**Kick-off: five-inch FPV freestyle quadcopter**

Our dealers want a ready-built quadcopter for pilots who fly through derelict buildings and hit concrete weekly. They sell as many repairs as craft, so spares matter as much as flight. Plan on 400 a year.

**Flight.** Four 5.1-inch propellers with M5 bores, 14 N of full thrust from each motor. The battery is a 6-cell pack, 22.2 V, 210 g, 75 x 38 x 40 mm, strapped on, with an XT60 plug. Owners add a 150 g action camera on their own mount.

**Limits.** At most 500 g dry, without pack, propellers or action camera. In that state it must fit a bag space of 270 x 270 x 80 mm, antennas fitted.

**Crashes.** Treat a hit as 300 N upward at any one motor; nothing may break. A flat wall met nose-on must not touch the lens. A broken arm must be changeable with hand tools and no soldering iron. Dealers must be able to sell a motor's rotating part alone, for at least five years.

**Must accept**
- Flight boards on the usual 30.5 mm square, M3; motors on a 16 mm circle, M3.
- HD camera 20 mm wide, two M2 holes 6 mm apart on each side, set by hand anywhere from 15 to 35 degrees up.
- Video unit 32.5 x 30.5 x 14.5 mm, M1.6 on a 25.5 mm square.
- 868 MHz radio receiver with its T antenna, 5.8 GHz video antenna, satellite receiver 20 mm square.

**Environment.** Outdoors, 0 to 40 °C, brick dust and damp grass. No flying in rain.

**Cost.** 450 dollars at our door, so that dealers can live on a 750 dollar shelf price.

**Means.** We are a small works with CNC lathes and mills, a laser, plastics moulding and printing, sheet-metal work and board assembly. Outside firms do composites, casting, heat treatment, plating, springs and gears.

## Design

**What the limits leave me**

At 500 g dry plus 360 g of pack and action camera, the craft weighs 8.4 N. Four motors at 14 N give 56 N, 6.6 times that. Flight therefore hardly loads the frame; the 300 N hit does, at the end of a long arm.

**Where the propellers go**

A 5.1-inch propeller sweeps a radius of 64.8 mm. My first thought is a true X. With 238 mm between diagonal motors, each would sit 84 mm from the centreline and its blades would come in to 19.5 mm. A cage round a 20 mm camera needs about that much itself. I widen the stance to 190 mm and shorten it to 144 mm. The blades now stop 30 mm from the centreline, almost 9 mm outside the cage's widest washers, with 14 mm between front and rear discs.

**A frame that breaks one piece at a time**

One sheet with four arms would be lightest and have the fewest screws, but every broken arm would cost the whole frame and a full strip-down. A moulded shell would need tooling that 400 craft can't repay under 450 dollars. I choose flat plates cut to drawing by an outside composites firm, with four separate arms. All four are the same piece, two of them lying face down, so dealers stock one arm.

The arm is 11 mm wide. Its weakest section is at the outer root screw, 82 mm from the motor, where 9.7 mm of width is left beside the hole. At 6 mm thick the section modulus is 9.7 x 6² / 6 = 58 mm³. With carbon-fibre/epoxy of at least 600 MPa in bending, it breaks at 600 x 58 / 82 = 424 N, the hole's notch effect not counted. At 5 mm it would break at 296 N, just under the target. Full thrust gives only 14 x 82 / 58 = 20 MPa.

Aluminium plates are the alternative. The carbon set weighs 119 g; the same volume in 7075 would weigh about 215 g. On my 444 g tally of the pieces, those 96 g would break the mass limit.

The arm roots lie 0.2 mm apart between a 2.5 mm main plate and a 3 mm X brace. Nine M3 screws come up from below into steel press nuts. An arm's two screws are 25.4 mm apart along it, so 300 N up at the tip pulls the inner one with 300 x 82 / 25.4 = 1.0 kN, well inside an M3 of class 10.9, and presses the main plate with 1.3 kN at the outer one.

The arm has a price in vibration. With 50 g at its tip and 81 N/mm of stiffness it rings at about 200 Hz, or 12,000 rpm, inside the motors' range. I can't move that out of the way in this size, so the rotors are balanced and the gyro's board sits on silicone grommets. Hover, at 30,000 x √(2.1 / 14) = 11,600 rpm, falls almost on it, so a gyro log must show whether the arm needs stiffening.

**Deck height and the stack**

The speed controller and flight controller sit one above the other on the 30.5 mm square. Press nuts, insulator, two grommet layers and lock nuts end 20 mm above the arms. Posts 18 mm long put the top plate's underside at 20.5 mm, and 17 mm posts would land it on the nuts. The video unit's top is at 17 mm, which leaves a lane for one strap; the other passes over the flight controller. The posts are turned 6061.

Carbon conducts, so a 0.5 mm PET sheet lies under the speed controller, the windings' lead joints stand 1 mm clear of the arm, and the antennas are held outside the plates.

**The camera cage**

Two 4 mm inner plates sit directly against the 20 mm camera. One M2 screw a side is the pivot, on the lens's axis; the other runs in an arc slot from 10 to 40 degrees. A shouldered washer in the slot lets the screw clamp the plate's lug. The lens's rim swings hypot(10, 7) = 12.2 mm about the pivot and stays some 12 mm behind the cage's nose.

Two 2.5 mm outer plates press over tabs on the main and top plates, and three screws a side squeeze them against shoulders. The tabs are only 0.02 mm a side tight, so the slots are cut to suit each lot of sheet. The cage has no rattle and no brackets, but a spare from another lot may not fit: before release, spares must be marked by lot or the fit eased.

**Motors with a rotor that can be sold alone**

Finished motors would be simpler to buy. But a catalogue motor can vanish in a season, and dealers need its rotor for five years. I buy the wound stator, magnets and bearings, and make the base, bell, flux ring and shaft.

The thrust sets the winding. Making 14 N of thrust with this disc takes about 290 W ideally, and some 530 W with a real propeller. At 30,000 rpm that is 0.17 N m. A 1950 rpm/V winding gives 0.0049 N m/A, so 40 A yields 0.2 N m; 16 A lasting yields 0.08 N m. From 22.2 V it would spin at 43,000 rpm unloaded, which leaves voltage to drive the current. The propeller sits directly on the shaft: no gears, no encoder.

The bell and base are 7075 and the shaft is hardened 420 stainless. The S355 flux ring has a 1.3 mm wall behind the magnets. At 30,000 rpm each 0.3 g magnet presses outward with about 35 N, against the ring and not against its glue. Two 4 x 9 x 4 bearings carry the shaft, which slides out after one M2.5 end screw, so the rotor changes as a unit.

The speed controller's 1.2 milliohm switches lose 4 x 2 x 0.0012 x 16² = 2.5 W when cold at the lasting current, and 15 W at 40 A a motor. It depends on the propellers' air. The main battery path has no fuse; current is read at shunts and the throttle eased.

**Soft and printed pieces**

Bumpers and antenna clips must grip and give, so they are moulded TPU. There are 1,600 bumpers a year, and a simple open-and-shut mould suits them. Aluminium bushes carry the motor screws' load past the soft floor. The video antenna's holder and the satellite receiver's bracket have slanted bores and pockets and sell 400 each, so they are powder-printed PA12 with no tooling. Nylon doesn't grip, so a silicone liner holds the mast and silicone rings press the two pieces' collars apart on the rear posts.

**Wiring, assembly, repair**

Three 20 AWG leads run along each arm under braid and tape. The 12 AWG battery leads are tied to posts, so a pull doesn't reach their solder pads. The radio receiver lies just behind the camera and its T antenna under the nose.

Nuts, stack screws and posts go into the main plate first, then arms, brace and motors. Boards, video unit and tail pieces follow, then the top plate. The cage is built round the camera and goes on last. To change an arm, I take out its four motor screws, cut two tapes, remove the nine root screws and drop the brace. The motor stays on its leads.

**Against the brief**

- Thrust, 14 N a motor: to be tested on a stand. The torque sum allows it in bursts only, since 0.17 N m is above the lasting 0.08.
- Dry mass, 500 g: met on estimate. A build of this kind comes to 403 g; my tally of the pieces is nearer 444 g. Weigh the first one.
- Bag space: met, at 240 long, 238 wide and 72 mm high, antenna included.
- 300 N at a motor: to be tested. The arm's 424 N leaves room for a notch factor of 1.4 at most, and the plates that carry its root's 32 N m have no sum yet. Work out both, then break one from the first lot, in the frame.
- Lens and flat wall: met, but thinly when the craft arrives nose down. The cage keeps the wall 12 mm clear when level and about 3 mm at 30 degrees; at 40 degrees, with the lens set low, only the front motors keep it off. A corner or a pipe can still reach it.
- Tilt: met, 10 to 40 degrees.
- Arm change without soldering: met.
- Rotor as a spare: met, though the shim that sets its end play must be chosen at each change. Five years hangs on the bought magnets, whose supply must be secured.
- Boards, motors on 16 mm, M5 propellers, camera, video unit and receivers: met for fit. The video antenna's mast crosses over the satellite receiver, so reception is to be tested.
- Pack: met for size and XT60 plug. With the action camera its weight centres about 20 mm behind the motors' middle, so the rear motors work harder.
- Dust, damp and 40 °C: to be tested. The motors are open, with only bearing shields, the boards need a coating against damp that isn't in the model yet, and the speed controller needs a thermocouple run.
- 450 dollars: not costed. The single arm, the cut-sheet frame and the untooled nylon pieces serve it; making our own motors works against it. Price the parts list before release.

One more trade: the craft stands on its screw heads, which will wear on concrete. They are standard screws, but a worn socket blocks an arm change. The bumpers need feet that reach below the heads; the model has none so far.

design.py (build123d, millimetres) builds the pieces and their assembly, and ends with product, the parts list, where each made piece names the folder of its shop programs. Its other words: bodies: what moves as one, the first standing still; joins: how the copies of a body hold; joints: a tree, each at 0 in the pose drawn; holds_by: the pair that keeps a setting, or hand, or load; stops: copies that meet at the end of a range; cables: drawn only; order: each copy with the way it comes from, and how far; show: about six seconds of the product at work; in_place: wound, tied or threaded where it sits; yearly: how many are made in a year; spec: the ratings, loads, sizes and flows of such a product; drives: what moves each axis; tools: tool points with their payload; balances: it walks, flies, swims or balances; tolerances: datums, sizes and fits that matter, by piece. Part 1 of 2:

FILE: design.py
"""Bando Killer HD: a five-inch FPV freestyle quadcopter, without propellers and battery.
The nose points to -y and the craft's left side to +x. Heights called h count from the top face of the arms."""
from math import asin, atan2, cos, degrees, hypot, radians, sin, tan

from build123d import *


# ---- Layers of the frame
BUTTON_HEAD = 1.65  # ISO 7380 M3: the craft stands on these heads
PLATE_T, BRACE_T, ARM_T, PAD_T = 2.5, 3, 6, 2
STANDOFF_D, POST_L = 5, 18
ARM_Z = BUTTON_HEAD + BRACE_T
DECK = ARM_Z + ARM_T
TOP_H = PLATE_T + POST_L  # underside of the top plate
ROOF_H = TOP_H + PLATE_T
M3_CLEAR, M2_CLEAR, M16_CLEAR, WINDOW_R = 3.2, 2.2, 1.8, 1.1
NUT_HOLE, KNURL_L, NUT_FLANGE_D, NUT_FLANGE_T = 4.4, 2.3, 6, 1  # press nut M3 for laminate
LAMINATE_PRESS = 0.08
KNURL_D = NUT_HOLE + LAMINATE_PRESS
CSK_D, SINK = 6.8, 0.04  # takes ISO 10642 M3, its head just under the face

# ---- Arms
MOTOR_X, MOTOR_Y, ARM_ANGLE, ARM_W = 95, 72, 34, 11
CORNERS = [(1, -1), (-1, -1), (-1, 1), (1, 1)]  # front left, front right, rear right, rear left
MOTOR_PCD, SLOT_PCD, SHAFT_HOLE = 16, 19, 7  # motor face: four M3, 16 or 19 across
ROOT_GAP, FINGER_W = 0.1, 7
STACK = 30.5  # flight stack standard: M3 on a 30.5 square


def on_arm(u, v=0):
    """Plan point u along the rear left arm from its motor and v across it."""
    a = radians(ARM_ANGLE)
    return MOTOR_X + u * cos(a) - v * sin(a), MOTOR_Y + u * sin(a) + v * cos(a)


def along_arm(x, y):
    """The plan point (x, y) as (u, v)."""
    point = Vector(x - MOTOR_X, y - MOTOR_Y).rotate(Axis.Z, -ARM_ANGLE)
    return point.X, point.Y


def both(points):
    return [(s * x, *rest) for x, *rest in points for s in (1, -1)]


def fourfold(points):
    return [(sx * x, sy * y) for x, y in points for sx, sy in CORNERS]


def whole(half):
    """A symmetric outline from its +x half."""
    return half + [(-x, *rest) for x, *rest in half[::-1] if x]


INNER_SCREW, OUTER_SCREW = (4.2, 14.5), on_arm(-82)
ARM_SCREWS = fourfold([INNER_SCREW, OUTER_SCREW]) + [(0, 0)]
STACK_SCREWS = fourfold([(STACK / 2, STACK / 2)])
MOTOR_HOLES = fourfold([(MOTOR_PCD / 8 ** 0.5, MOTOR_PCD / 8 ** 0.5)])
# Outlines are belts round circles (x, y, r), anticlockwise: r < 0 is hollow, r = 0 a sharp corner.
STAR_NECK, STAR_FLANK, STAR_NOTCH = (-19.5, -17.5 - ARM_W / 2, -17.5), (15, -32.4, -22), (22, 0, -11)
STAR = [STAR_NECK, (-2, -16.8, 1), STAR_FLANK, (14.1, -9.3, 1), STAR_NOTCH]
ARM_ROOT = [(*on_arm(-68, 80 + ARM_W / 2), -80), (ROOT_GAP, 19.5, 0), (ROOT_GAP, ROOT_GAP, 0), (FINGER_W, ROOT_GAP, 0), (FINGER_W + 3.5, 10, -3.5),
            (STACK / 2, STACK / 2, -3.5), (20.3, 13.6, 1.5), (*on_arm(-74, -30 - ARM_W / 2), -30)]
BUMPER_WALL, BUMPER_LIP, BUMPER_MOUTH, BUMPER_ROUND, BUMPER_DRAFT, BUMPER_GRIP = 2.85, 0.5, -21, 1.2, 1, 0.15
BUMPER_TIPS = [(-2.5, -20.5, 1.8), (18.7, -11.6, 1.8)]
BUMPER_FLOOR, BUSH_D, BUSH_HOLE, BUSH_FLANGE_D, BUSH_FLANGE_T = 2.5, 6, 5.7, 7.5, 0.5  # bushes stay in the soft floor, and carry the motor screws' load past it

# ---- Plates
WAIST = (40, 0, -22)
BRACE_END = [(*on_arm(-78.5, -3.8), 2), (*on_arm(-78.5, 3.8), 2)]
BRACE_BAY = (0, 45, -24)
BRACE_WINDOW = [(9.5, 0), (15, -5), (15, 5)]
SMALL_STACK, KEYHOLE_D, KEYHOLE_W = 20, 6.5, 4
FRONT_POST, MID_POST, REAR_POST = (9.5, -25.5), (11.5, 30.5), (9.5, 91)
POSTS = both([FRONT_POST, MID_POST, REAR_POST])
FLUSH_POSTS = POSTS[:4]  # countersunk from below, so that each arm slides out past them
CAMERA_W, INNER_T, SPACER_T, LUG_T = 20, 4, 2.5, 2
CAGE_IN = CAMERA_W / 2 + INNER_T + SPACER_T
CAGE_OUT = CAGE_IN + PLATE_T
NOSE_Y, MAIN_TAB, SHOULDER_Y = -69.5, (-65.5, -56.5), -46
BROW_Y, TOP_TAB, TAIL_NOTCH = -40, (-38, -30.5), (0, 98.5, -8)
# The cage is pressed over the tabs of both plates, and its screws squeeze it against their shoulders
TAB_L, TAB_LEAD, TAB_GRIP, HOOK_PLAY, RELIEF_R = PLATE_T - 0.2, 0.4, 0.02, 0.1, 1.1
SHOULDER_X = CAGE_IN + 0.03
VTX_Y, VTX_PITCH, TIE_HOLE = 64, 25.5, (16.5, 47)  # video unit: M1.6 on a 25.5 square
VTX_SCREWS = [(x, VTX_Y + y) for x, y in fourfold([(VTX_PITCH / 2, VTX_PITCH / 2)])]


def relief(y, s):
    """A hollow for the cutter in the shoulder, on side s of a face at y."""
    return [(SHOULDER_X, y + s * RELIEF_R, -RELIEF_R), (SHOULDER_X, y + s * (2 * RELIEF_R + TAB_LEAD), 0)][::s]


def tab(y0, y1):
    tip = CAGE_IN + TAB_L
    return [*relief(y0, -1), (tip - TAB_LEAD, y0, 0), (tip, y0 + TAB_LEAD, 0), (tip, y1 - TAB_LEAD, 0), (tip - TAB_LEAD, y1, 0), *relief(y1, 1)]


MAIN_EDGE = [(SHOULDER_X - 1, NOSE_Y + 1, 1), *tab(*MAIN_TAB), *relief(SHOULDER_Y, -1), (CAGE_OUT, SHOULDER_Y, 0), (CAGE_OUT + 8, -41, -8),
             (OUTER_SCREW[0], -OUTER_SCREW[1], ARM_W / 2), WAIST, (*OUTER_SCREW, ARM_W / 2), (25, 39.5, -7), (*TIE_HOLE, 3.8), (24, 57, -7),
             (13, 77, 3.3), (19, 86, -6), (*REAR_POST, 4), (0, 101, -9)]
MAIN_MID_WINDOWS = [[(0, -66), (3, -66), (1.5, -59), (0, -59)], [(0, -56), (5.5, -52.5), (4, -47), (0, -47)], [(0, 78), (8, 76), (6.5, 86), (0, 86)]]
MAIN_SIDE_WINDOWS = [[(6, -66), (12.5, -66), (12.5, -53), (4.5, -58)], [(2, 38), (12, 38), (10, 47), (2, 51)], [(2, 55), (11, 56), (9, 72), (2, 74)]]
TOP_EDGE = [(CAGE_IN - 2.5, BROW_Y + 1, 1), *tab(*TOP_TAB)[1:], (SHOULDER_X - 1, -22.5, 1), (23.5, -14.5, -10), (24.8, -6.5, -10), (18.6, 3, 1.2), (19.5, 8.5, -3),
            (18.5, 32, -2), (18.6, 37.7, 1.2), (25.4, 47, -10), (42.6, 66, -30), (21.3, 83, -10), (*REAR_POST, 3.8), TAIL_NOTCH]
TOP_WINDOWS = [[(2.3, 16.5), (12, 12.5), (12, 25.5), (6, 28), (2.3, 26)], [(2.3, 33), (6, 32), (12.5, 36.5), (10.5, 46.5), (7, 47.5), (2.3, 42.5)],
               [(2.3, 48.5), (9.8, 52.5), (8.3, 71.5), (2.3, 71.5)]]
BATTERY_PAD = [(0, 13.5, 1), (9, 8, 8), (16.3, 6.5, 0.6), (16, 28, 1), (12, 25.5, 1), (12, 12.5, 1.1), (2.3, 16.5, 1.1), (2.3, 26, 1.1), (6, 30, 0.6), (2.3, 33, 1.1),
               (2.3, 42.5, 1.1), (7, 47.5, 1.1), (10.5, 46.5, 1.1), (12.5, 36.5, 1), (15.5, 33.5, 0.6), (19.6, 37.7, 0.6), (15.3, 43, 8), (12.3, 66, 60),
               (11.2, 81.5, 1), (7.5, 81.5, 1), (6, 73.5, 1.5)]
CAMERA_PAD = [(9.5, -19, 1.5), (9.5, -14.5, 2), (0, -3.5, 3)]

# ---- Camera cage, points (y, h)
BAR_TOP, BAR_REAR, BAR_NOSE, BAR_LOW = (-56.5, 36), (-33, 27), (-84, 5.5), (-75.5, 4.5)
DRIVER_BAY = (-66.5, 25.5, -9)  # a straight driver reaches the camera's screws at every tilt
OUTER_EDGE = [(*BAR_LOW, 4), (-71, -0.7, 2), (-45, -1.7, 1), (-44, -HOOK_PLAY, 0), (SHOULDER_Y - HOOK_PLAY, -HOOK_PLAY, 0), (SHOULDER_Y - HOOK_PLAY, PLATE_T + HOOK_PLAY, 0),
              (-41.5, PLATE_T + HOOK_PLAY + 1, 1), (-21, 1, -19), (-23, 22, 1), (*BAR_REAR, 4.2), (-36, 53, -19.5), (*BAR_TOP, 4.2), DRIVER_BAY, (-79.6, 28.4, -20)]
OUTER_SLOTS = [(MAIN_TAB, 0), (TOP_TAB, TOP_H)]
HOOK_RELIEFS, HOOK_RELIEF_D = [(SHOULDER_Y - HOOK_PLAY, h) for h in (-HOOK_PLAY, PLATE_T + HOOK_PLAY)], 2
OUTER_WINDOWS = [[(-70.5, 5.3), (-55.3, 5.3), (-55.3, 11.5), (-60, 16.5), (-63.5, 11)], [(-53.3, 5.3), (-47, 5.3), (-42.5, 10.5), (-45.5, 15.5), (-53.3, 12)],
                 [(-57.6, 27), (-47.5, 25), (-43, 21.5), (-39.8, 24), (-41, 28), (-49, 31)], [(-44.5, 18), (-40, 13.5), (-35.5, 17.5), (-41, 19)]]
OUTER_SLITS, SLIT_W = [((-52.5, 22.5), (-47.5, 19)), ((-56, 18), (-53, 15.5))], 2.6
PIVOT, LUG_END = (-63.3, 19.8), (-66.3, 14.6)  # the pivot lies on the lens's axis, so the lens stays behind the cage's front at every tilt
INNER_EDGE = [(*BAR_NOSE, 3.7), (*BAR_LOW, 3.7), (-79, 10.2, -1.1), (-70.3, 21.4, -2), (-67.8, 24.2, -1.1), (-69, 19.5, -2), (*LUG_END, 3.2), (-58, 23.6, 3.8),
              (*BAR_TOP, 4), (-75, 28, -2), (-75.8, 24.8, 1)]
LUG_RECESS = [(-71.5, 24.4), (-63.9, 30.5), (-50, 30.5), (-50, 9.5), (-71.5, 9.5)]
CAMERA_HOLES, TILT, TILT_RANGE = 6, 30, (10, 40)  # two M2 holes on each side of the camera
SPARE_SLOT = (-6, -3.5)  # takes other cameras
CAMERA_H, CAMERA_BACK, CAMERA_FRONT, LENS_FRONT, LENS_D = 19.5, 11.2, 3, 10, 14
WASHER_D, WASHER_T, WASHER_EDGE, SPACER_D, SLEEVE_D = 8.5, 2.5, 0.5, 8, 7.5
STUB_HOLE, STUB_L, STUB_PRESS = 4.2, 2.2, 0.03  # each spacer is pressed into a reamed hole of its outer plate
STUB_D = STUB_HOLE + STUB_PRESS
# The camera washer's shoulder runs in the arc slot and stops short of the camera, so its flange clamps the lug
STOP_D, STOP_L, STOP_FLANGE_D, STOP_FLANGE_T, SLOT_PLAY = 3.4, LUG_T - 0.2, 5.5, 1, 0.2
THREAD_DEPTH, PILOT_DEPTH, EDGE, BUSH_LEAD = 9, 11.5, 0.3, 0.2

# ---- Motor 2207, heights from its mounting face
BASE_D, BASE_T, SEAT_D, TUBE_D, TUBE_TOP, SCALLOP_R, SCALLOP_AT = 22, 3.2, 12.4, 11, 12.4, 5, 11.8
BEARING_BORE, BEARING_D, BEARING_W, LOWER_BEARING, WEB_BORE = 4, 9, 4, 2.4, 8  # bearing 684
HOUSING_D, JOURNAL_D = BEARING_D - 0.01, BEARING_BORE - 0.01  # tight in the base; the shaft slides out for a change of bell
UPPER_BEARING = TUBE_TOP - BEARING_W
STATOR_D, STATOR_L, STATOR_Z, YOKE_D, TEETH, TOOTH_W, COIL_T, POLES, AIR_GAP = 22, 7, 4.9, 13, 12, 1.6, 1.1, 14, 0.25
BELL_D, RING_Z, RING_TOP, MAGNET_W, MAGNET_TOP = 28, 3.3, 13.2, 4, STATOR_Z + STATOR_L
RING_BORE, RING_SEAT, RING_STEP = 25.4, 26.4, MAGNET_TOP - 0.1  # the wall behind the magnets carries their flux under 1.7 T; above them it is bored out for the bell
COMB_L, SPIGOT_BORE, SPOKE_Z, RIM_TOP, CROWN, HUB_D, HUB_TOP, HUB_BORE = 1.5, 23.6, 13.5, 14.6, 15.8, 9, 16.2, 5.2
SPOKES, SPOKE_W, FORK_AT, FORK_ANGLE, FORK_W, VENT_IN, VENT_OUT, VENT_R, VENT_EDGE = 6, 1.8, 8.4, 44, 1, 5.2, 12.3, 0.8, 0.25
PRESS, RING_PRESS, BOND, SEAM = 0.02, 0.05, 0.05, 0.15
END_PLAY, SHIM_D, SHIM_T = 0.05, 6, 0.1  # the play is set by the choice of shim
COLLAR_D, PROP_D, THREAD_START, SHAFT_TOP, SHAFT_BORE, END_THREAD, END_THREAD_L = 7.2, 5, 19, 31, 2.5, 2.5, 6  # propeller face: M5 x 0.8
SHAFT_END, COLLAR_Z = LOWER_BEARING - END_PLAY, TUBE_TOP + SHIM_T
NUT_Z, NUT_H, BELL_TURNS = 25.8, 6.2, (-15, 0, 10, 30)  # the nuts are parked; run down, they clamp a propeller's hub 3 to 7.5 thick

# ---- Flight stack
BOARD_T, BOARD_HOLE = 1.6, 4
INSULATOR_T, INSULATOR_WAIST, INSULATOR_RIM = 0.5, 16, 3.5
GROMMET_D, GROMMET_LIP = 6, 2.2
GROMMET_L = BOARD_T + 2 * GROMMET_LIP
STACK_H = PLATE_T + NUT_FLANGE_T + INSULATOR_T
ESC_H = STACK_H + GROMMET_LIP
FC_H = ESC_H + GROMMET_L
ESC_EDGE = [(19.5, -22, 3), (25.5, -16, 2), (25.5, 16, 2), (19.5, 22, 3), (9.5, 22, 1), (9.5, 27.5, 3)]
PHASE_X, PHASE_YS, PHASE_HOLE, JOINT_D, JOINT_H = 23.5, (2.8, 8.4, 14), 1.6, 3, 1.4
SUPPLY_PAD, SUPPLY_HOLE, BULK_PAD, BULK_HOLE = (5.8, 23.9), 3.2, (1.6, 21.4), 1.2
FC_SIZE, FC_R = 37, 3.2
RX_PAD_X, RX_PAD_YS, RX_HOLE = 16.8, (-9.6, -7.6, -5.6, -3.6), 0.8
SOCKET_L, SOCKET_H, PLUG_OUT = 4.25, 2.9, 1.8  # JST SH, 1 mm pitch
ESC_SOCKET, FC_SOCKET, VTX_SOCKET, GPS_SOCKET = (0, -21.5, 0), (0, -17.8, 0), (3.5, 17.8, 180), (-6.5, 17.8, 180)  # mouth x, y and turn
BULK_D, BULK_L, BULK_Y = 10, 16, 31
FILTER_D, FILTER_L, FILTER_AT = 6.3, 15, (17.4, 36)
LEAD_D, TIE_H, TIE_W, TIE_T = 3.8, 13.3, 2.5, 1  # each battery lead is tied to a post, which takes a pull off its pad

# ---- Video, radio, tail
VTX_W, VTX_L, VTX_T, VTX_COVER = 30.5, 32.5, 14.5, 4
RX_SIZE, RX_Y = (18, 11, 4), -39
DIPOLE, DIPOLE_D, DIPOLE_HUB, DIPOLE_SWEEP, DIPOLE_L, DIPOLE_CAP = (-79.5, -4), 4.5, 17, 5.5, 59, 11.5
JUNCTION = (9, 11, 5.1)  # the block in the middle of the dipole
CLIP_D, CLIP_W, CLIP_DRAFT, SLIP = 7.6, 5, 0.6, 0.3
CLIP_X, CLIP_JAW, CLIP_GRIP = (CAMERA_W - CLIP_W - SLIP) / 2, 2, 0.4  # both eyes and the fork are tight by CLIP_GRIP
MAST_FOOT, MAST_ANGLE, MAST_D, MAST_L, HEAD_D, HEAD_L = (94.5, 16.3), 40, 3.5, 46, 15.5, 15.5
COLLAR_OD, COLLAR_L, COLLAR_BORE, MAST_TUBE_D, MAST_TUBE_L = 8, 6, STANDOFF_D + SLIP, 9.5, 14
HOLDER_WEB, HOLDER_FLARE = [(REAR_POST[0], REAR_POST[1] - 1, 0), (REAR_POST[0], REAR_POST[1] + 4, 0), (4.5, 101, 0)], 35
# Nylon can't grip as TPU does: the mast is pushed into a silicone liner, and silicone rings press the collars apart
MAST_BORE, LINER, COLLAR_RING_D = 5, (5.3, 3.2, 13), 6
TRAY_AT, TRAY_TILT, TRAY_W, TRAY_DEPTH, GPS_SIZE, PATCH = (115, 9.1), 20, 28, 5.5, (20, 20, 4), (15, 15, 3.5)
TRAY_SIDE = [(92.5, 2.5, 0), (101, 2.5, 3), (124.5, -5.5, 1), (126.5, 4.9, 0), (101.5, 14, 0), (92.5, 8.5, 0)]
TRAY_WINDOW = [(96, 5.3), (104.5, 5.5), (105.5, 10.3), (101.3, 12), (96, 8.7)]
PLUG_AT, PLUG_WAY, PLUG_UP = (56.5, 24.5, 11.5), (0.7, -0.6, -0.4), (0.4, -0.15, 0.9)
XT60_W, XT60_T, XT60_L, XT60_PITCH, XT60_COLLAR, SHEATH_L = 15.5, 8.1, 14.5, 7.2, 1.8, 11  # Amass XT60H: plus at the square side, minus at the chamfered one

# ---- Motor leads along each arm, u from the motor
WIRE_D, BRAID_W, BRAID_T, BRAID_WALL, TAPE_T = 1.8, 8, 2.4, 0.25, 0.25
BRAID_SPAN, TAPE_US, TAPE_W, SHRINK_SPAN, SHRINK_W, TERMINAL_U = (-67, -26), (-71.5, -30), 8.5, (-26, -12), 7, -10
TERMINAL_GAP, TERMINAL_H = 1, 3.3  # the winding's lead joints stand clear of the arm, which conducts

UP = (Align.CENTER, Align.CENTER, Align.MIN)
DOWN = (Align.CENTER, Align.CENTER, Align.MAX)


# ---- Sketch helpers
def belt(circles):
    """The face inside a belt round circles (x, y, r)."""
    runs = []
    for (x0, y0, r0), (x1, y1, r1) in zip(circles, circles[1:] + circles[:1]):
        a = atan2(y1 - y0, x1 - x0) - asin((r1 - r0) / hypot(x1 - x0, y1 - y0))
        runs.append((Vector(x0 + r0 * sin(a), y0 - r0 * cos(a)), Vector(x1 + r1 * sin(a), y1 - r1 * cos(a))))
    with BuildSketch(mode=Mode.PRIVATE) as sketch:
        with BuildLine():
            for (start, end), (after, _) in zip(runs, runs[1:] + runs[:1]):
                Line(start, end)
                if (after - end).length > 1e-6:
                    TangentArc(end, after, tangent=end - start)
        make_face()
    return sketch.sketch


def rounded(corners, radius=WINDOW_R):
    """A polygon with round corners: (x, y), or (x, y, r) where the radius differs."""
    with BuildSketch(mode=Mode.PRIVATE) as sketch:
        points = [Vector(*c[:2]) for c in corners]
        turning = sum(a.cross(b).Z for a, b in zip(points, points[1:] + points[:1]))
        Polygon(*(points if turning > 0 else points[::-1]), align=None)
        for corner, point in zip(corners, points):
            r = corner[2] if len(corner) > 2 else radius
            if r:
                fillet([v for v in sketch.vertices() if (Vector(v) - point).length < 1e-6], r)
    return sketch.sketch


def side(points, s):
    return [(s * x, *rest) for x, *rest in points]


def star(half):
    """Both flanks of an arm tip from the one at v < 0."""
    return half + [(u, -v, r) for u, v, r in half[::-1] if v]


def half_section(points):
    """The section (r, z) of a round piece, ready to revolve about z."""
    with BuildSketch(Plane.XZ, mode=Mode.PRIVATE) as sketch:
        with BuildLine():
            Polyline(*points, close=True)
        make_face()
    return sketch.sketch


def drill(points, d):
    with Locations(*points):
        Hole(d / 2)


def countersink(points):
    with Locations(*[(x, y, PLATE_T) for x, y in points]):
        CounterSinkHole(M3_CLEAR / 2, CSK_D / 2, counter_sink_angle=90)


# ---- Carbon frame. Solid T700 carbon-fibre/epoxy laminate, 0/90 plies under matt 3K twill faces: 600 MPa and 60 GPa in bending at least.
# A carbon cutter supplies the plates as a set, routed wet to these shapes within 0.05, their edges broken 0.3 and sealed, their fits left bare.
# The press nuts' holes are H11 and the spacers' H7; the cage's slots are cut to suit the tabs of each lot of sheet.
def make_arm():
    """About its motor, with x and the fibres along the arm."""
    with BuildPart() as arm:
        extrude(belt([(*along_arm(x, y), r) for x, y, r in ARM_ROOT] + star(STAR)), ARM_T)
        with BuildSketch():
            Circle(SHAFT_HOLE / 2)
            with PolarLocations((MOTOR_PCD + SLOT_PCD) / 4, 4, 45):
                SlotCenterToCenter((SLOT_PCD - MOTOR_PCD) / 2, M3_CLEAR)
        extrude(amount=ARM_T, mode=Mode.SUBTRACT)
        drill([along_arm(*hole) for hole in (INNER_SCREW, OUTER_SCREW, (0, 0))], M3_CLEAR)
    return arm.part


def make_brace():
    with BuildPart() as brace:
        quarter = BRACE_END + [BRACE_BAY]
        extrude(belt(whole([(x, -y, r) for x, y, r in quarter[::-1]] + [WAIST] + quarter)), BRACE_T)
        with BuildSketch():
            with PolarLocations(0, 4, 45):
                with Locations((STACK / 2 ** 0.5, 0), (SMALL_STACK / 2 ** 0.5, 0)):
                    Circle(KEYHOLE_D / 2)
                with Locations(((STACK + SMALL_STACK) / 8 ** 0.5, 0)):
                    Rectangle(KEYHOLE_D, KEYHOLE_W)
            for s in (1, -1):
                add(rounded(side(BRACE_WINDOW, s)))
        extrude(amount=BRACE_T, mode=Mode.SUBTRACT)
        drill(ARM_SCREWS, M3_CLEAR)
    return brace.part


def make_main_plate():
    """Underside up."""
    with BuildPart() as plate:
        extrude(belt(whole(MAIN_EDGE)), PLATE_T)
        with BuildSketch():
            for window in MAIN_MID_WINDOWS:
                add(rounded(whole(window)))
            for window in MAIN_SIDE_WINDOWS:
                for s in (1, -1):
                    add(rounded(side(window, s)))
        extrude(amount=PLATE_T, mode=Mode.SUBTRACT)
        drill(ARM_SCREWS + STACK_SCREWS, NUT_HOLE)
        drill(both([REAR_POST, TIE_HOLE]), M3_CLEAR)
        countersink(FLUSH_POSTS)
        drill(VTX_SCREWS, M16_CLEAR)
    return plate.part


def make_top_plate():
    with BuildPart() as plate:
        extrude(belt(whole(TOP_EDGE)), PLATE_T)
        with BuildSketch():
            for window in TOP_WINDOWS:
                for s in (1, -1):
                    add(rounded(side(window, s)))
        extrude(amount=PLATE_T, mode=Mode.SUBTRACT)
        drill(both([MID_POST, REAR_POST]), M3_CLEAR)
        countersink(both([FRONT_POST]))
    return plate.part


def make_outer_plate():
    with BuildPart() as plate:
        extrude(belt(OUTER_EDGE), PLATE_T)
        with BuildSketch():
            for window in OUTER_WINDOWS:
                add(rounded(window))
            for a, b in OUTER_SLITS:
                SlotCenterPoint((Vector(a) + Vector(b)) / 2, b, SLIT_W)
            for (y0, y1), h in OUTER_SLOTS:
                with Locations(((y0 + y1) / 2, h + PLATE_T / 2)):
                    span = y1 - y0 - 2 * (TAB_GRIP + RELIEF_R)
                    Rectangle(span, PLATE_T - 2 * TAB_GRIP)
                    with GridLocations(span, 0, 2, 1):
                        SlotCenterToCenter(PLATE_T, 2 * RELIEF_R, rotation=90)
        extrude(amount=PLATE_T, mode=Mode.SUBTRACT)
        drill([BAR_TOP, BAR_LOW], STUB_HOLE)
        drill([BAR_REAR], M3_CLEAR)
        drill(HOOK_RELIEFS, HOOK_RELIEF_D)
    return plate.part


def from_pivot(reach, tilt):
    return PIVOT[0] + reach * sin(radians(tilt)), PIVOT[1] + reach * cos(radians(tilt))


def make_inner_plate_left():
    with BuildPart() as plate:
        extrude(belt(INNER_EDGE), INNER_T)
        extrude(Pos(0, 0, LUG_T) * rounded(LUG_RECESS), INNER_T, mode=Mode.SUBTRACT)
        with BuildSketch():
            with BuildLine(mode=Mode.PRIVATE) as swing:
                CenterArc(PIVOT, CAMERA_HOLES, 90 - TILT_RANGE[1], TILT_RANGE[1] - TILT_RANGE[0])
            SlotArc(swing.edge(), STOP_D + SLOT_PLAY)
            SlotCenterPoint(from_pivot(sum(SPARE_SLOT) / 2, TILT), from_pivot(SPARE_SLOT[1], TILT), M2_CLEAR)
        extrude(amount=INNER_T, mode=Mode.SUBTRACT)
        drill([BAR_TOP, BAR_NOSE, BAR_LOW], M3_CLEAR)
        drill([PIVOT], M2_CLEAR)
    return plate.part


def make_inner_plate_right():
    with BuildPart() as plate:
        add(make_inner_plate_left())
        mirror(about=Plane.YZ, mode=Mode.REPLACE)
    return plate.part


def make_battery_pad():
    with BuildPart() as pad:
        extrude(rounded(whole(BATTERY_PAD)), PAD_T)
        for s in (1, -1):
            extrude(rounded(side(TOP_WINDOWS[2], s)), PAD_T, mode=Mode.SUBTRACT)
    return pad.part


def make_camera_pad():
    with BuildPart() as pad:
        extrude(rounded(whole(CAMERA_PAD)), PAD_T)
    return pad.part


def make_insulator():
    """Lies on the press nuts, between them and the speed controller's copper; the stack screws hold it"""
    rim, bar = STACK / 2 + INSULATOR_RIM, STACK / 2 - INSULATOR_RIM
    with BuildPart() as sheet:
        extrude(rounded(whole([(rim, -rim), (rim, -bar), (INSULATOR_WAIST / 2, -bar), (INSULATOR_WAIST / 2, bar), (rim, bar), (rim, rim)]), 3), INSULATOR_T)
        drill(STACK_SCREWS, M3_CLEAR)
    return sheet.part


# ---- Turned hardware
def standoff(length):
    with BuildPart() as post:
        Cylinder(STANDOFF_D / 2, length, align=UP)
        chamfer(post.edges().filter_by(GeomType.CIRCLE), EDGE)
        if length < 2 * PILOT_DEPTH:
            Hole(1.5)
        else:
            point = PILOT_DEPTH + 1.25 / tan(radians(59))
            hole = [(0, 0), (1.5, 0), (1.5, THREAD_DEPTH), (1.25, THREAD_DEPTH), (1.25, PILOT_DEPTH), (0, point)]
            for end in (hole, [(r, length - z) for r, z in hole]):
                revolve(half_section(end), mode=Mode.SUBTRACT)
    return post.part


def make_post():
    return standoff(POST_L)


def make_cross_bar():
    return standoff(CAMERA_W)


def make_rear_bar():
    return standoff(2 * CAGE_IN)


def ring(outer, bore, length):
    with BuildPart() as part:
        Cylinder(outer / 2, length, align=UP)
        Hole(bore / 2)
    return part.part


def make_cone_washer():
    with BuildPart() as washer:
        Cylinder(WASHER_D / 2, WASHER_T, align=UP)
        chamfer(washer.edges().filter_by(GeomType.CIRCLE).sort_by(Axis.Z)[-1], WASHER_EDGE)
        with Locations((0, 0, WASHER_T)):
            CounterSinkHole(M3_CLEAR / 2, CSK_D / 2, counter_sink_angle=90)
    return washer.part


def bush(d, length, flange_d, flange_t, bore):
    """The shank stands on z = 0, the flange on top."""
    with BuildPart() as part:
        Cylinder(d / 2, length, align=UP)
        chamfer(part.edges().filter_by(GeomType.CIRCLE).sort_by(Axis.Z)[0], BUSH_LEAD)
        with Locations((0, 0, length)):
            Cylinder(flange_d / 2, flange_t, align=UP)
        Hole(bore / 2)
    return part.part


def make_spacer():
    return bush(STUB_D, STUB_L, SPACER_D, SPACER_T, M3_CLEAR)


def make_camera_washer():
    return bush(STOP_D, STOP_L, STOP_FLANGE_D, STOP_FLANGE_T, M2_CLEAR)


def make_motor_bush():
    return bush(BUSH_D, BUMPER_FLOOR, BUSH_FLANGE_D, BUSH_FLANGE_T, M3_CLEAR)


def make_bar_sleeve():
    return ring(SLEEVE_D, STANDOFF_D, CAMERA_W)


# ---- Orange guards and holders
def make_bumper():
    height = BUMPER_FLOOR + ARM_T + BUMPER_LIP
    hollows = [(u, v, r + BUMPER_WALL) for u, v, r in (STAR_NECK, STAR_FLANK, STAR_NOTCH)]
    mouth = (BUMPER_MOUTH, STAR_NECK[1] - hollows[0][2], 0)
    outside = [mouth, hollows[0], BUMPER_TIPS[0], hollows[1], BUMPER_TIPS[1], hollows[2]]
    rim = (height - BUMPER_FLOOR) * tan(radians(BUMPER_DRAFT)) - BUMPER_GRIP  # the pocket is tight on the arm's star
    pocket = [(2 * BUMPER_MOUTH, -ARM_W / 2 - rim, 0)] + [(u, v, r + rim) for u, v, r in STAR]
    with BuildPart() as bumper:
        extrude(belt(star(outside)), height, taper=BUMPER_DRAFT)
        fillet(bumper.edges().group_by(Axis.Z)[-1].sort_by(Axis.X)[1:], BUMPER_ROUND)
        extrude(Pos(0, 0, height) * belt(star(pocket)), BUMPER_FLOOR - height, taper=BUMPER_DRAFT, mode=Mode.SUBTRACT)
        drill([(0, 0)], SHAFT_HOLE)
        drill(MOTOR_HOLES, BUSH_HOLE)
    return bumper.part


MAST = Plane((0, *MAST_FOOT), x_dir=(1, 0, 0), z_dir=(0, cos(radians(MAST_ANGLE)), sin(radians(MAST_ANGLE))))
TRAY = Plane((0, *TRAY_AT), x_dir=(1, 0, 0), z_dir=(0, sin(radians(TRAY_TILT)), cos(radians(TRAY_TILT))))


def make_antenna_holder():
    floor = TOP_H - COLLAR_L
    with BuildPart() as holder:
        with Locations(MAST.offset(-4)):
            Cylinder(MAST_TUBE_D / 2, MAST_TUBE_L + 4, align=UP)
        fillet(holder.faces().sort_by(Axis.Y)[-1].edges(), 1)
        split(bisect_by=Plane.XY.offset(floor))
        with BuildSketch(Plane.XY.offset(floor)):
            with Locations(*both([REAR_POST])):
                Circle(COLLAR_OD / 2)
            add(rounded(whole(HOLDER_WEB)))
        extrude(amount=COLLAR_L)
        with BuildSketch(Plane.XY.offset(TOP_H)):  # the web tapers up to the tube, in the top plate's notch
            with Locations(TAIL_NOTCH[:2]):
                Circle(-TAIL_NOTCH[2] - SLIP)
            add(rounded(whole(HOLDER_WEB)), mode=Mode.INTERSECT)
        extrude(amount=PLATE_T, taper=HOLDER_FLARE)
        drill(both([REAR_POST]), COLLAR_BORE)
        with Locations(MAST):
            Cylinder(MAST_BORE / 2, MAST_TUBE_L, align=UP, mode=Mode.SUBTRACT)
            Cylinder(1.5, MAST_TUBE_L, align=DOWN, mode=Mode.SUBTRACT)  # way for the coax and its plug
    return holder.part


def make_gps_bracket():
    with BuildPart() as bracket:
        extrude(Plane.YZ * rounded(TRAY_SIDE), TRAY_W, both=True)
        extrude(Plane.YZ * rounded(TRAY_WINDOW), TRAY_W, both=True, mode=Mode.SUBTRACT)
        plan = [(REAR_POST[0] + 2, REAR_POST[1], 0), (TRAY_W / 2, 106, 10), (TRAY_W / 2, TRAY_SIDE[3][0] + 1, 0)]
        extrude(rounded(whole(plan)), TOP_H, both=True, mode=Mode.INTERSECT)
        with Locations(*[(x, y, PLATE_T) for x, y in both([REAR_POST])]):
            Cylinder(COLLAR_OD / 2, POST_L, align=UP, mode=Mode.SUBTRACT)
            Cylinder(COLLAR_OD / 2, COLLAR_L, align=UP)
        drill(both([REAR_POST]), COLLAR_BORE)
        with Locations(TRAY):
            Box(GPS_SIZE[0] + 0.4, GPS_SIZE[1] + 0.4, 2 * TRAY_DEPTH, mode=Mode.SUBTRACT)
        with Locations((0, REAR_POST[1], PLATE_T + 5)):
            Box(5, 15, TOP_H, align=(Align.CENTER, Align.MIN, Align.MIN), mode=Mode.SUBTRACT)  # way for the lead
    return bracket.part


def make_antenna_clip():
    """TPU. One eye grips the low cross bar and one the dipole; the fork grips the main plate's nose. Moulded like the bumper"""
    jaws = [(NOSE_Y + CLIP_JAW / 2, h, 1) for h in (1 - CLIP_JAW, PLATE_T + CLIP_JAW - 1)]
    with BuildPart() as clip:
        extrude(belt([(*BAR_LOW, CLIP_D / 2), (*DIPOLE, CLIP_D / 2), *jaws]), CLIP_W, taper=CLIP_DRAFT)
        with BuildSketch(Plane.XY.offset(CLIP_W)):
            with Locations((NOSE_Y - SLIP, PLATE_T / 2)):
                RectangleRounded(CLIP_D, PLATE_T - CLIP_GRIP, SLIP, align=(Align.MIN, Align.CENTER))
        extrude(amount=-CLIP_W, taper=CLIP_DRAFT, mode=Mode.SUBTRACT)
        drill([BAR_LOW], STANDOFF_D - CLIP_GRIP)
        drill([DIPOLE], DIPOLE_D - CLIP_GRIP)
    return clip.part


# ---- Motor. Base, bell, flux ring and shaft are made; wound stator, magnets and bearings are bought. The magnets' poles alternate.
BASE_SECTION = [(HOUSING_D / 2 + EDGE, 0), (BASE_D / 2 - EDGE, 0), (BASE_D / 2, EDGE), (BASE_D / 2, BASE_T), (SEAT_D / 2, BASE_T), (SEAT_D / 2, STATOR_Z),
                (TUBE_D / 2, STATOR_Z), (TUBE_D / 2, TUBE_TOP - EDGE), (TUBE_D / 2 - EDGE, TUBE_TOP), (HOUSING_D / 2 + EDGE, TUBE_TOP), (HOUSING_D / 2, TUBE_TOP - EDGE),
                (HOUSING_D / 2, UPPER_BEARING), (WEB_BORE / 2, UPPER_BEARING), (WEB_BORE / 2, LOWER_BEARING + BEARING_W), (HOUSING_D / 2, LOWER_BEARING + BEARING_W),
                (HOUSING_D / 2, EDGE)]


def make_motor_base():
    with BuildPart() as base:
        revolve(half_section(BASE_SECTION))
        with PolarLocations(SCALLOP_AT, 4):
            Hole(SCALLOP_R)
        drill(MOTOR_HOLES, 3)
    return base.part


def bell_vents():
    """One large vent between two spokes, and the small one in a spoke's fork."""
    fork, pitch = radians(FORK_ANGLE), 360 / SPOKES

    def at_rim(x, y):
        along = x * cos(fork) + y * sin(fork)
        run = (along ** 2 + VENT_OUT ** 2 - x * x - y * y) ** 0.5 - along
        return Vector(x + run * cos(fork), y + run * sin(fork))

    flank = [Vector(VENT_IN, SPOKE_W / 2), Vector(FORK_AT, SPOKE_W / 2), at_rim(FORK_AT, SPOKE_W / 2)]
    large = flank + [Vector(p.X, -p.Y).rotate(Axis.Z, pitch) for p in flank[::-1]]
    apex = FORK_AT + FORK_W / sin(fork) - SPOKE_W / 2 / tan(fork)
    end = at_rim(apex, 0)
    small = [(apex, 0), (end.X, -end.Y), (VENT_OUT, 0, 8), (end.X, end.Y)]
    return rounded([(p.X, p.Y) for p in large], VENT_R), rounded(small, VENT_R)


# The spigot's land is pressed into the flux ring's seat. Below it the spigot is a comb, bonded to the ring, whose teeth space the magnets and take their torque.
SPIGOT_Z, LAND_D, COMB_D, COMB_GAP = MAGNET_TOP - COMB_L, RING_SEAT + RING_PRESS, RING_BORE - 2 * BOND, MAGNET_W + 2 * BOND
BELL_SECTION = [(HUB_BORE / 2 + 0.2, SPOKE_Z), (SPIGOT_BORE / 2, SPOKE_Z), (SPIGOT_BORE / 2, SPIGOT_Z), (COMB_D / 2 - 0.2, SPIGOT_Z), (COMB_D / 2, SPIGOT_Z + 0.2),
                (COMB_D / 2, MAGNET_TOP), (LAND_D / 2 - SEAM, MAGNET_TOP), (LAND_D / 2, MAGNET_TOP + SEAM), (LAND_D / 2, RING_TOP),
                (BELL_D / 2, RING_TOP), (BELL_D / 2, RIM_TOP - EDGE), (BELL_D / 2 - EDGE, RIM_TOP),
                (BELL_D / 2 - 1.3, RIM_TOP), (HUB_D / 2 + 0.1, CROWN), (HUB_D / 2 - 0.1, HUB_TOP), (HUB_BORE / 2, HUB_TOP), (HUB_BORE / 2, SPOKE_Z + 0.2)]


def make_bell():
    with BuildPart() as bell:
        revolve(half_section(BELL_SECTION))
        with BuildSketch(Plane.XY.offset(RING_TOP)):
            for vent in bell_vents():
                with PolarLocations(0, SPOKES):
                    add(vent)
        extrude(amount=HUB_TOP - RING_TOP, mode=Mode.SUBTRACT)
        crown = bell.faces().filter_by(GeomType.CONE).sort_by(SortBy.AREA)[-1]
        chamfer([e for e in crown.edges() if e.geom_type not in (GeomType.LINE, GeomType.CIRCLE)], VENT_EDGE)
        with BuildSketch():
            with PolarLocations(SPIGOT_BORE / 2, POLES):
                Rectangle(3, COMB_GAP)
        extrude(amount=MAGNET_TOP, mode=Mode.SUBTRACT)
    return bell.part


RING_INSIDE = [(RING_SEAT / 2 + SEAM, RING_TOP), (RING_SEAT / 2, RING_TOP - SEAM), (RING_SEAT / 2, RING_STEP), (RING_BORE / 2 + SEAM, RING_STEP), (RING_BORE / 2, RING_STEP - SEAM)]


def make_flux_ring():
    with BuildPart() as flux_ring:
        revolve(half_section([(RING_BORE / 2, RING_Z), (BELL_D / 2 - EDGE, RING_Z), (BELL_D / 2, RING_Z + EDGE), (BELL_D / 2, RING_TOP - SEAM),
                              (BELL_D / 2 - SEAM, RING_TOP), *RING_INSIDE]))
    return flux_ring.part


SHAFT_SEAT_D, BORE_FLOOR = HUB_BORE + PRESS, 15
SHAFT_SECTION = [(END_THREAD / 2, SHAFT_END), (JOURNAL_D / 2 - 0.2, SHAFT_END), (JOURNAL_D / 2, SHAFT_END + 0.2), (JOURNAL_D / 2, COLLAR_Z), (COLLAR_D / 2, COLLAR_Z),
                 (COLLAR_D / 2, SPOKE_Z), (SHAFT_SEAT_D / 2, SPOKE_Z), (SHAFT_SEAT_D / 2, HUB_TOP - 0.2), (PROP_D / 2, HUB_TOP), (PROP_D / 2, SHAFT_TOP - 0.5),
                 (PROP_D / 2 - 0.5, SHAFT_TOP), (SHAFT_BORE / 2, SHAFT_TOP), (SHAFT_BORE / 2, BORE_FLOOR), (1.025, BORE_FLOOR - 0.1),
                 (1.025, SHAFT_END + END_THREAD_L), (END_THREAD / 2, SHAFT_END + END_THREAD_L)]


def make_shaft():
    """Hollow, hardened and tempered. The bell sits on a knurl and against the collar, which squares it and bears the propeller nut's squeeze."""
    with BuildPart() as shaft:
        revolve(half_section(SHAFT_SECTION))
    return shaft.part


def make_stator_core():
    with BuildPart() as core:
        with BuildSketch(Plane.XY.offset(STATOR_Z)):
            Circle(STATOR_D / 2)
            Circle(STATOR_D / 2 - 0.7, mode=Mode.SUBTRACT)
            with PolarLocations(STATOR_D / 2, TEETH, 180 / TEETH):
                Rectangle(3, 1.4, mode=Mode.SUBTRACT)
            with PolarLocations((STATOR_D + TUBE_D) / 4, TEETH):
                Rectangle((STATOR_D - TUBE_D) / 2 - 0.8, TOOTH_W)
            Circle(YOKE_D / 2)
            Circle((TUBE_D + BOND) / 2, mode=Mode.SUBTRACT)
        extrude(amount=STATOR_L)
    return core.part


def make_winding():
    inner, outer = YOKE_D / 2 + 0.3, STATOR_D / 2 - 1
    with BuildPart() as winding:
        with BuildSketch(Plane.YZ.offset(inner), mode=Mode.PRIVATE) as turns:
            with Locations((0, STATOR_Z + STATOR_L / 2)):
                RectangleRounded(TOOTH_W + 1.8, STATOR_L + 2 * COIL_T, 1.3)
                Rectangle(TOOTH_W, STATOR_L, mode=Mode.SUBTRACT)
        coil = extrude(turns.sketch, outer - inner, mode=Mode.PRIVATE)
        with PolarLocations(0, TEETH):
            add(coil)
        with BuildSketch(Plane.XY.offset(STATOR_Z - COIL_T + 0.1)):  # the wire from tooth to tooth
            Circle(inner + 0.8)
            Circle(inner - 0.2, mode=Mode.SUBTRACT)
        extrude(amount=0.7)
        with Locations((TERMINAL_U + 1, 0, TERMINAL_GAP)):  # the three lead joints, each in its shrink sleeve
            Box(2, 5.6, TERMINAL_H, align=UP)
    return winding.part


def make_magnet():
    with BuildPart() as magnet:
        with BuildSketch(Plane.XY.offset(STATOR_Z)):
            Circle(RING_BORE / 2 - BOND)
            Circle(STATOR_D / 2 + AIR_GAP, mode=Mode.SUBTRACT)
            Rectangle(BELL_D, MAGNET_W, align=(Align.MIN, Align.CENTER), mode=Mode.INTERSECT)
        extrude(amount=STATOR_L)
    return magnet.part


def make_balancing_putty():
    """Laid under the magnets on the balancing machine, thicker on the rotor's light side; drawn even"""
    with BuildPart() as putty:
        revolve(half_section([(RING_BORE / 2, STATOR_Z - 0.8), (RING_BORE / 2, STATOR_Z), (RING_BORE / 2 - 0.8, STATOR_Z)]))
    return putty.part


def make_inner_ring():
    """A bearing is drawn as its two rings, the shields on the outer one, without its balls"""
    return ring(5.6, BEARING_BORE, BEARING_W)


def make_outer_ring():
    with BuildPart() as race:
        revolve(half_section([(3.7, 0), (BEARING_D / 2, 0), (BEARING_D / 2, BEARING_W), (3.7, BEARING_W), (3.7, BEARING_W - 0.3), (2.85, BEARING_W - 0.3), (2.85, 0.3), (3.7, 0.3)]))
    return race.part


# ---- Fasteners
def hex_socket(across, top, depth):
    with BuildSketch(Plane.XY.offset(top), mode=Mode.PRIVATE) as socket:
        RegularPolygon(across / 2, 6, major_radius=False)
    return extrude(socket.sketch, -depth, mode=Mode.PRIVATE)


def shank(d, length):
    return [(0, -length), (0.38 * d, -length), (d / 2, -length + 0.12 * d)]


def make_button_screw(d, length):
    head, high, key = {3: (5.7, BUTTON_HEAD, 2), 2.5: (4.7, 1.4, 1.5)}[d]
    with BuildPart() as screw:
        with BuildSketch(Plane.XZ):
            with BuildLine():
                Polyline((0.21 * head, high), (0, high), *shank(d, length), (d / 2, 0), (head / 2, 0), (head / 2, 0.15 * high))
                RadiusArc((head / 2, 0.15 * high), (0.21 * head, high), -0.55 * head)
            make_face()
        revolve()
        add(hex_socket(key, high, 0.65 * high), mode=Mode.SUBTRACT)
    return screw.part


def make_countersunk_screw(length):
    with BuildPart() as screw:
        revolve(half_section([*shank(3, length), (1.5, -1.86), (3.36, 0), (0, 0)]))
        add(hex_socket(2, 0, 1.3), mode=Mode.SUBTRACT)
    return screw.part


def make_cap_screw(d, length):
    head = {2: 3.8, 1.6: 3}[d]
    with BuildPart() as screw:
        revolve(half_section([*shank(d, length), (d / 2, 0), (head / 2, 0), (head / 2, 0.9 * d), (head / 2 - 0.1 * d, d), (0, d)]))
        add(hex_socket(1.5, d, 0.55 * d), mode=Mode.SUBTRACT)
    return screw.part


def make_press_nut():
    """The straight knurl, 4.6 over its teeth, cuts into the laminate; it is drawn plain at its mean size"""
    with BuildPart() as nut:
        revolve(half_section([(1.5, -KNURL_L), (KNURL_D / 2 - EDGE, -KNURL_L), (KNURL_D / 2, EDGE - KNURL_L), (KNURL_D / 2, 0), (NUT_FLANGE_D / 2, 0),
                              (NUT_FLANGE_D / 2, NUT_FLANGE_T), (1.5, NUT_FLANGE_T)]))
    return nut.part


def make_stack_nut():
    with BuildPart() as nut:
        with BuildSketch():
            RegularPolygon(2.75, 6, major_radius=False)
        extrude(amount=2.4)
        revolve(half_section([(1.5, 0), (2.7, 0), (3.2, 0.35), (3.2, 2.05), (2.7, 2.4), (1.5, 2.4)]), mode=Mode.INTERSECT)
        revolve(half_section([(1.5, 2.4), (2.6, 2.4), (2.6, 3.5), (2.2, 4), (1.5, 4)]))
    return nut.part


def make_prop_nut():
    with BuildPart() as nut:
        with BuildSketch():
            RegularPolygon(4, 6, major_radius=False)
        extrude(amount=4.2)
        revolve(half_section([(2.5, 0), (4.7, 0), (4.7, 3.7), (3.9, 4.2), (2.5, 4.2)]), mode=Mode.INTERSECT)
        revolve(half_section([(2.5, 0), (5.3, 0), (5.3, 0.8), (3.8, 1.5), (3.8, NUT_H - 0.6), (3.2, NUT_H), (2.5, NUT_H)]))
    return nut.part


# ---- Electronics
PHASE_PADS = fourfold([(PHASE_X, y) for y in PHASE_YS])


def make_esc():
    with BuildPart() as board:
        extrude(rounded(whole(ESC_EDGE)), BOARD_T)
        drill(STACK_SCREWS, BOARD_HOLE)
        drill(both([SUPPLY_PAD]), SUPPLY_HOLE)
        drill(both([BULK_PAD]), BULK_HOLE)
        drill(PHASE_PADS, PHASE_HOLE)
    return board.part


def make_flight_controller():
    with BuildPart() as board:
        with BuildSketch():
            RectangleRounded(FC_SIZE, FC_SIZE, FC_R)
        extrude(amount=BOARD_T)
        drill(STACK_SCREWS, BOARD_HOLE)
        drill([(RX_PAD_X, y) for y in RX_PAD_YS], RX_HOLE)
    return board.part

def make_grommet():
    r, waist, high = GROMMET_D / 2, BOARD_HOLE / 2, GROMMET_LIP + BOARD_T
    with BuildPart() as grommet:
        revolve(half_section([(1.5, 0), (r, 0), (r, GROMMET_LIP), (waist, GROMMET_LIP), (waist, high), (r, high), (r, GROMMET_L), (1.5, GROMMET_L)]))
        fillet([e for e in grommet.edges().filter_by(GeomType.CIRCLE) if e.radius > waist + 0.1], 0.5)
    return grommet.part


def make_solder_joint():
    with BuildPart() as joint:
        with BuildSketch(Plane.XZ):
            with BuildLine():
                Polyline((0, JOINT_H), (0, 0), (JOINT_D / 2, 0))
                TangentArc((0, JOINT_H), (JOINT_D / 2, 0), tangent=(1, 0))
            make_face()
        revolve()
    return joint.part


def make_socket(poles):
    with BuildPart() as socket:
        Box(poles + 2, SOCKET_L, SOCKET_H, align=(Align.CENTER, Align.MIN, Align.MIN))
        with Locations((0, 0, SOCKET_H / 2)):
            Box(poles + 0.8, 6, 1.9, mode=Mode.SUBTRACT)
    return socket.part


def make_plug(poles):
    with BuildPart() as plug:
        with Locations((0, 0, SOCKET_H / 2)):
            Box(poles + 0.8, 3, 1.9, align=(Align.CENTER, Align.MIN, Align.CENTER))
            Box(poles + 2, PLUG_OUT, 2.6, align=(Align.CENTER, Align.MAX, Align.CENTER))
    return plug.part


def make_capacitor(d, length):
    with BuildPart() as can:
        r = d / 2
        revolve(half_section([(0, 0), (r - 0.4, 0), (r, 0.4), (r, 1.5), (r - 0.4, 2), (r, 2.5), (r, length - 0.4),
                              (r - 0.4, length), (r - 1, length), (r - 1, length - 0.2), (0, length - 0.2)]))
    return can.part


def make_capacitor_cap():
    """Shrunk over the end where the leads are soldered on."""
    r = FILTER_D / 2
    with BuildPart() as cap:
        revolve(half_section([(r, -3), (r + 0.4, -3), (r + 0.4, 0.2), (2, 1.6), (2, 1.1), (r, 0)]))
    return cap.part


def make_camera():
    """About its pivot; the lens looks along -y."""
    lens = Plane((0, -CAMERA_FRONT, 0), x_dir=(1, 0, 0), z_dir=(0, -1, 0))
    with BuildPart() as camera:
        with BuildSketch(lens):
            RectangleRounded(CAMERA_W, CAMERA_H, 1.5)
        extrude(amount=-CAMERA_FRONT - CAMERA_BACK)
        with BuildSketch(lens):
            RectangleRounded(17.5, 17.5, 6)
        extrude(amount=LENS_FRONT - CAMERA_FRONT - 1.5, taper=5)
        with Locations(lens.offset(LENS_FRONT - CAMERA_FRONT - 1.5)):
            Cylinder(LENS_D / 2 + 0.6, 1.2, mode=Mode.SUBTRACT)  # seam round the barrel
        with Locations(lens):
            Cylinder(LENS_D / 2, LENS_FRONT - CAMERA_FRONT, align=UP)
        chamfer(camera.faces().sort_by(Axis.Y)[0].edges(), 0.4)
        with Locations(lens.offset(LENS_FRONT - CAMERA_FRONT)):
            Cylinder(LENS_D / 2 - 1.2, 2, mode=Mode.SUBTRACT)
        with Locations(*[(x, 0, z) for x, z in both([(CAMERA_W / 2, 0), (CAMERA_W / 2, CAMERA_HOLES)])]):
            Cylinder(1, 10, rotation=(0, 90, 0), mode=Mode.SUBTRACT)
    return camera.part


def make_lens():
    r = LENS_D / 2 - 1.2
    with BuildPart() as lens:
        with BuildSketch(Plane.XZ):
            with BuildLine():
                Polyline((0, 1.2), (0, 0), (r, 0), (r, 0.3))
                TangentArc((0, 1.2), (r, 0.3), tangent=(1, 0))
            make_face()
        revolve()
    return lens.part


def make_video_unit():
    with BuildPart() as unit:
        with BuildSketch():
            RectangleRounded(VTX_W, VTX_L, 1.5)
        extrude(amount=VTX_T)
        chamfer(unit.edges().group_by(Axis.Z)[-1], 0.8)
        for s in (1, -1):
            wall = Plane.YZ.offset(s * VTX_W / 2)
            with BuildSketch(wall):
                with Locations((0, 8.3)):
                    with GridLocations(2.5, 0, 8, 1):
                        Rectangle(1.2, 2.4)
                with Locations((-8.2, 2.8), (-5.2, 2.8)):
                    Rectangle(1.2, 2.4)
                with Locations((0.5, 5.6), (4.5, 2)):
                    Rectangle(13, 1)  # the long vent and the card slot
            extrude(amount=0.9, both=True, mode=Mode.SUBTRACT)
            cover = whole([(VTX_L / 2 - 6, VTX_T - VTX_COVER, 0.5), (VTX_L / 2 - 2, VTX_T + 1, 0)])  # the cover's skirt lies below the wall's face
            extrude(wall * rounded(cover), 0.4, both=True, mode=Mode.SUBTRACT)
        with Locations((0, 0, VTX_T)):
            with GridLocations(3, 0, 7, 1):
                Box(1.2, 24, 1, mode=Mode.SUBTRACT)
        with GridLocations(VTX_PITCH, VTX_PITCH, 2, 2):
            Cylinder(0.8, 4, align=UP, mode=Mode.SUBTRACT)
    return unit.part


def make_video_antenna():
    r, top = HEAD_D / 2, MAST_L + HEAD_L
    with BuildPart() as antenna:
        revolve(half_section([(0, 0), (MAST_D / 2, 0), (MAST_D / 2, MAST_L - 4.5), (2.8, MAST_L - 4), (2.8, MAST_L - 2),
                              (2.2, MAST_L - 1.5), (2.2, MAST_L), (r, MAST_L), (r, top), (0, top)]))
        fillet([e for e in antenna.edges().filter_by(GeomType.CIRCLE) if e.radius > r - 0.1], 1)
        for turn in (-65, 115):
            with BuildSketch(Plane((0, 0, top), x_dir=(0, 0, 1), z_dir=Vector(1, 0).rotate(Axis.Z, turn)).offset(r)):
                SlotOverall(11, 2)
            extrude(amount=1, both=True, mode=Mode.SUBTRACT)
    return antenna.part


def make_dipole():
    with BuildPart() as dipole:
        Cylinder(DIPOLE_D / 2, 2 * DIPOLE_HUB, rotation=(0, 90, 0))
        chamfer(dipole.edges().filter_by(GeomType.CIRCLE), 1)
        with BuildSketch():
            with Locations((0, 0.5)):
                RectangleRounded(*JUNCTION[:2], 2)
        extrude(amount=JUNCTION[2] / 2, both=True)
        for s in (1, -1):
            leg = Plane((s * (DIPOLE_HUB - 0.5), 0, 0), z_dir=(s * cos(radians(DIPOLE_SWEEP)), -sin(radians(DIPOLE_SWEEP)), 0))
            with Locations(leg):
                Cylinder(0.75, DIPOLE_L, align=UP)
            with Locations(leg.offset(DIPOLE_L + 0.5)):
                Cylinder(1.5, DIPOLE_CAP, align=DOWN)
    return dipole.part


def make_module(size, corner):
    with BuildPart() as module:
        with BuildSketch():
            RectangleRounded(size[0], size[1], corner)
        extrude(amount=size[2])
    return module.part


def xt60_outline(grow=0):
    w, t, cut = XT60_W / 2 + grow, XT60_T / 2 + grow, 2.6
    return rounded([(w, -t), (w, t), (cut - w, t), (-w, t - cut), (-w, cut - t), (cut - w, -t)], 0.5)


def make_xt60_body():
    with BuildPart() as body:
        extrude(Pos(0, 0, SHEATH_L) * xt60_outline(), XT60_L)
        with BuildSketch(Plane.XY.offset(SHEATH_L)):
            RectangleRounded(XT60_W + 0.8, XT60_T + 0.8, 2)
        extrude(amount=XT60_COLLAR)
        extrude(Pos(0, 0, SHEATH_L + XT60_L) * xt60_outline(-0.8), -8, mode=Mode.SUBTRACT)
        drill(both([(XT60_PITCH / 2, 0)]), 3.5)
    return body.part


def make_xt60_sheath():
    with BuildPart() as sheath:
        with BuildSketch(Plane.XY.offset(SHEATH_L)):
            RectangleRounded(XT60_W + 0.4, XT60_T + 0.4, 3)
        extrude(amount=-SHEATH_L, taper=3)
        fillet(sheath.edges().group_by(Axis.Z)[0], 0.8)
        with Locations(*[(0, s * XT60_T / 2, z) for s in (1, -1) for z in (3, 5, 7, 9)]):
            Box(8, 1.4, 0.9, mode=Mode.SUBTRACT)  # grip
        drill(both([(XT60_PITCH / 2, 0)]), 4.2)
    return sheath.part


def make_xt60_pin():
    top = SHEATH_L + XT60_L - 1
    with BuildPart() as pin:
        revolve(half_section([(0, 4), (2.1, 4), (2.1, SHEATH_L), (1.75, SHEATH_L), (1.75, top - 0.6), (1.2, top), (0, top)]))
        with Locations((0, 0, top)):
            Box(0.4, 4, 10, mode=Mode.SUBTRACT)
    return pin.part


def lead_cover(span, width):
    with BuildPart() as cover:
        with BuildSketch(Plane.YZ.offset(span[0])):
            with Locations((0, BRAID_T / 2)):
                SlotOverall(width, BRAID_T)
                SlotOverall(width - 2 * BRAID_WALL, BRAID_T - 2 * BRAID_WALL, mode=Mode.SUBTRACT)
        extrude(amount=span[1] - span[0])
    return cover.part


def make_tape():
    """Wound round the arm and the braid."""
    wrapped = whole([(ARM_W / 2, -ARM_T, 0), (ARM_W / 2, 0, 0), ((BRAID_W - BRAID_T) / 2, BRAID_T / 2, BRAID_T / 2)])
    with BuildPart() as tape:
        extrude(Plane.YZ * belt([(v, h, r + TAPE_T) for v, h, r in wrapped]), TAPE_W)
        extrude(Plane.YZ * belt(wrapped), TAPE_W, mode=Mode.SUBTRACT)
    return tape.part


def make_lead_tie():
    """At 45 degrees round a post and the lead that crosses it."""
    post, lead = STANDOFF_D / 2, LEAD_D / 2
    bundle = [(x, s * (r * (2 ** 0.5 - 1) + TIE_W / 2), r) for x, s, r in ((0, -1, post), (0, 1, post), (-post - lead, 1, lead), (-post - lead, -1, lead))]
    with BuildPart() as strap:
        extrude(belt([(x, y, r + TIE_T) for x, y, r in bundle]), TIE_W / 2, both=True)
        extrude(belt(bundle), TIE_W / 2, both=True, mode=Mode.SUBTRACT)
        with Locations((0, bundle[0][1] - post - 0.9 * TIE_T)):
            Box(4, 3, 3.6, align=(Align.CENTER, Align.MAX, Align.CENTER))
    return strap.part


# ---- Places
def at(x, y, h):
    return Pos(x, y, DECK + h)


def motor_place(sx, sy):
    """On the arm's top face under the motor, x outward along the arm."""
    return at(sx * MOTOR_X, sy * MOTOR_Y, 0) * Rot(0, 0, degrees(atan2(sy * sin(radians(ARM_ANGLE)), sx * cos(radians(ARM_ANGLE)))))


def arm_place(sx, sy):
    """All four arms are one piece; two of them lie face down."""
    return at(0, 0, -ARM_T / 2) * Rot(180 * (sy < 0), 180 * (sx < 0), 0) * Pos(MOTOR_X, MOTOR_Y, -ARM_T / 2) * Rot(0, 0, ARM_ANGLE)


def across(x, point=(0, 0), s=1):
    """At x and (y, h) on side s of the cage, z outward."""
    return Plane((s * x, point[0], DECK + point[1]), x_dir=(0, s, 0), z_dir=(s, 0, 0)).location


def on_board(h, socket):
    return at(socket[0], socket[1], h + BOARD_T) * Rot(0, 0, socket[2])


FLIP = Rot(180, 0, 0)
SIDES = (1, -1)
MOTORS = [motor_place(*corner) for corner in CORNERS]
ROTORS = [place * Rot(0, 0, turn) for place, turn in zip(MOTORS, BELL_TURNS)]
CAMERA = at(0, *PIVOT) * Rot(-TILT, 0, 0)
STOP = from_pivot(CAMERA_HOLES, TILT)
MOTOR_SEATS = [place * Pos(x, y, -ARM_T) * FLIP for place in MOTORS for x, y in MOTOR_HOLES]
XT60 = at(0, 0, 0) * Plane(PLUG_AT, x_dir=Vector(PLUG_WAY).cross(Vector(PLUG_UP)).cross(Vector(PLUG_WAY)), z_dir=PLUG_WAY).location
STACK_PORTS = [on_board(ESC_H, ESC_SOCKET), on_board(FC_H, FC_SOCKET)]
VTX_PORT, GPS_PORT = on_board(FC_H, VTX_SOCKET), on_board(FC_H, GPS_SOCKET)

if __name__ == "__main__":
    arm, bumper, outer_plate, post, cross_bar = make_arm(), make_bumper(), make_outer_plate(), make_post(), make_cross_bar()
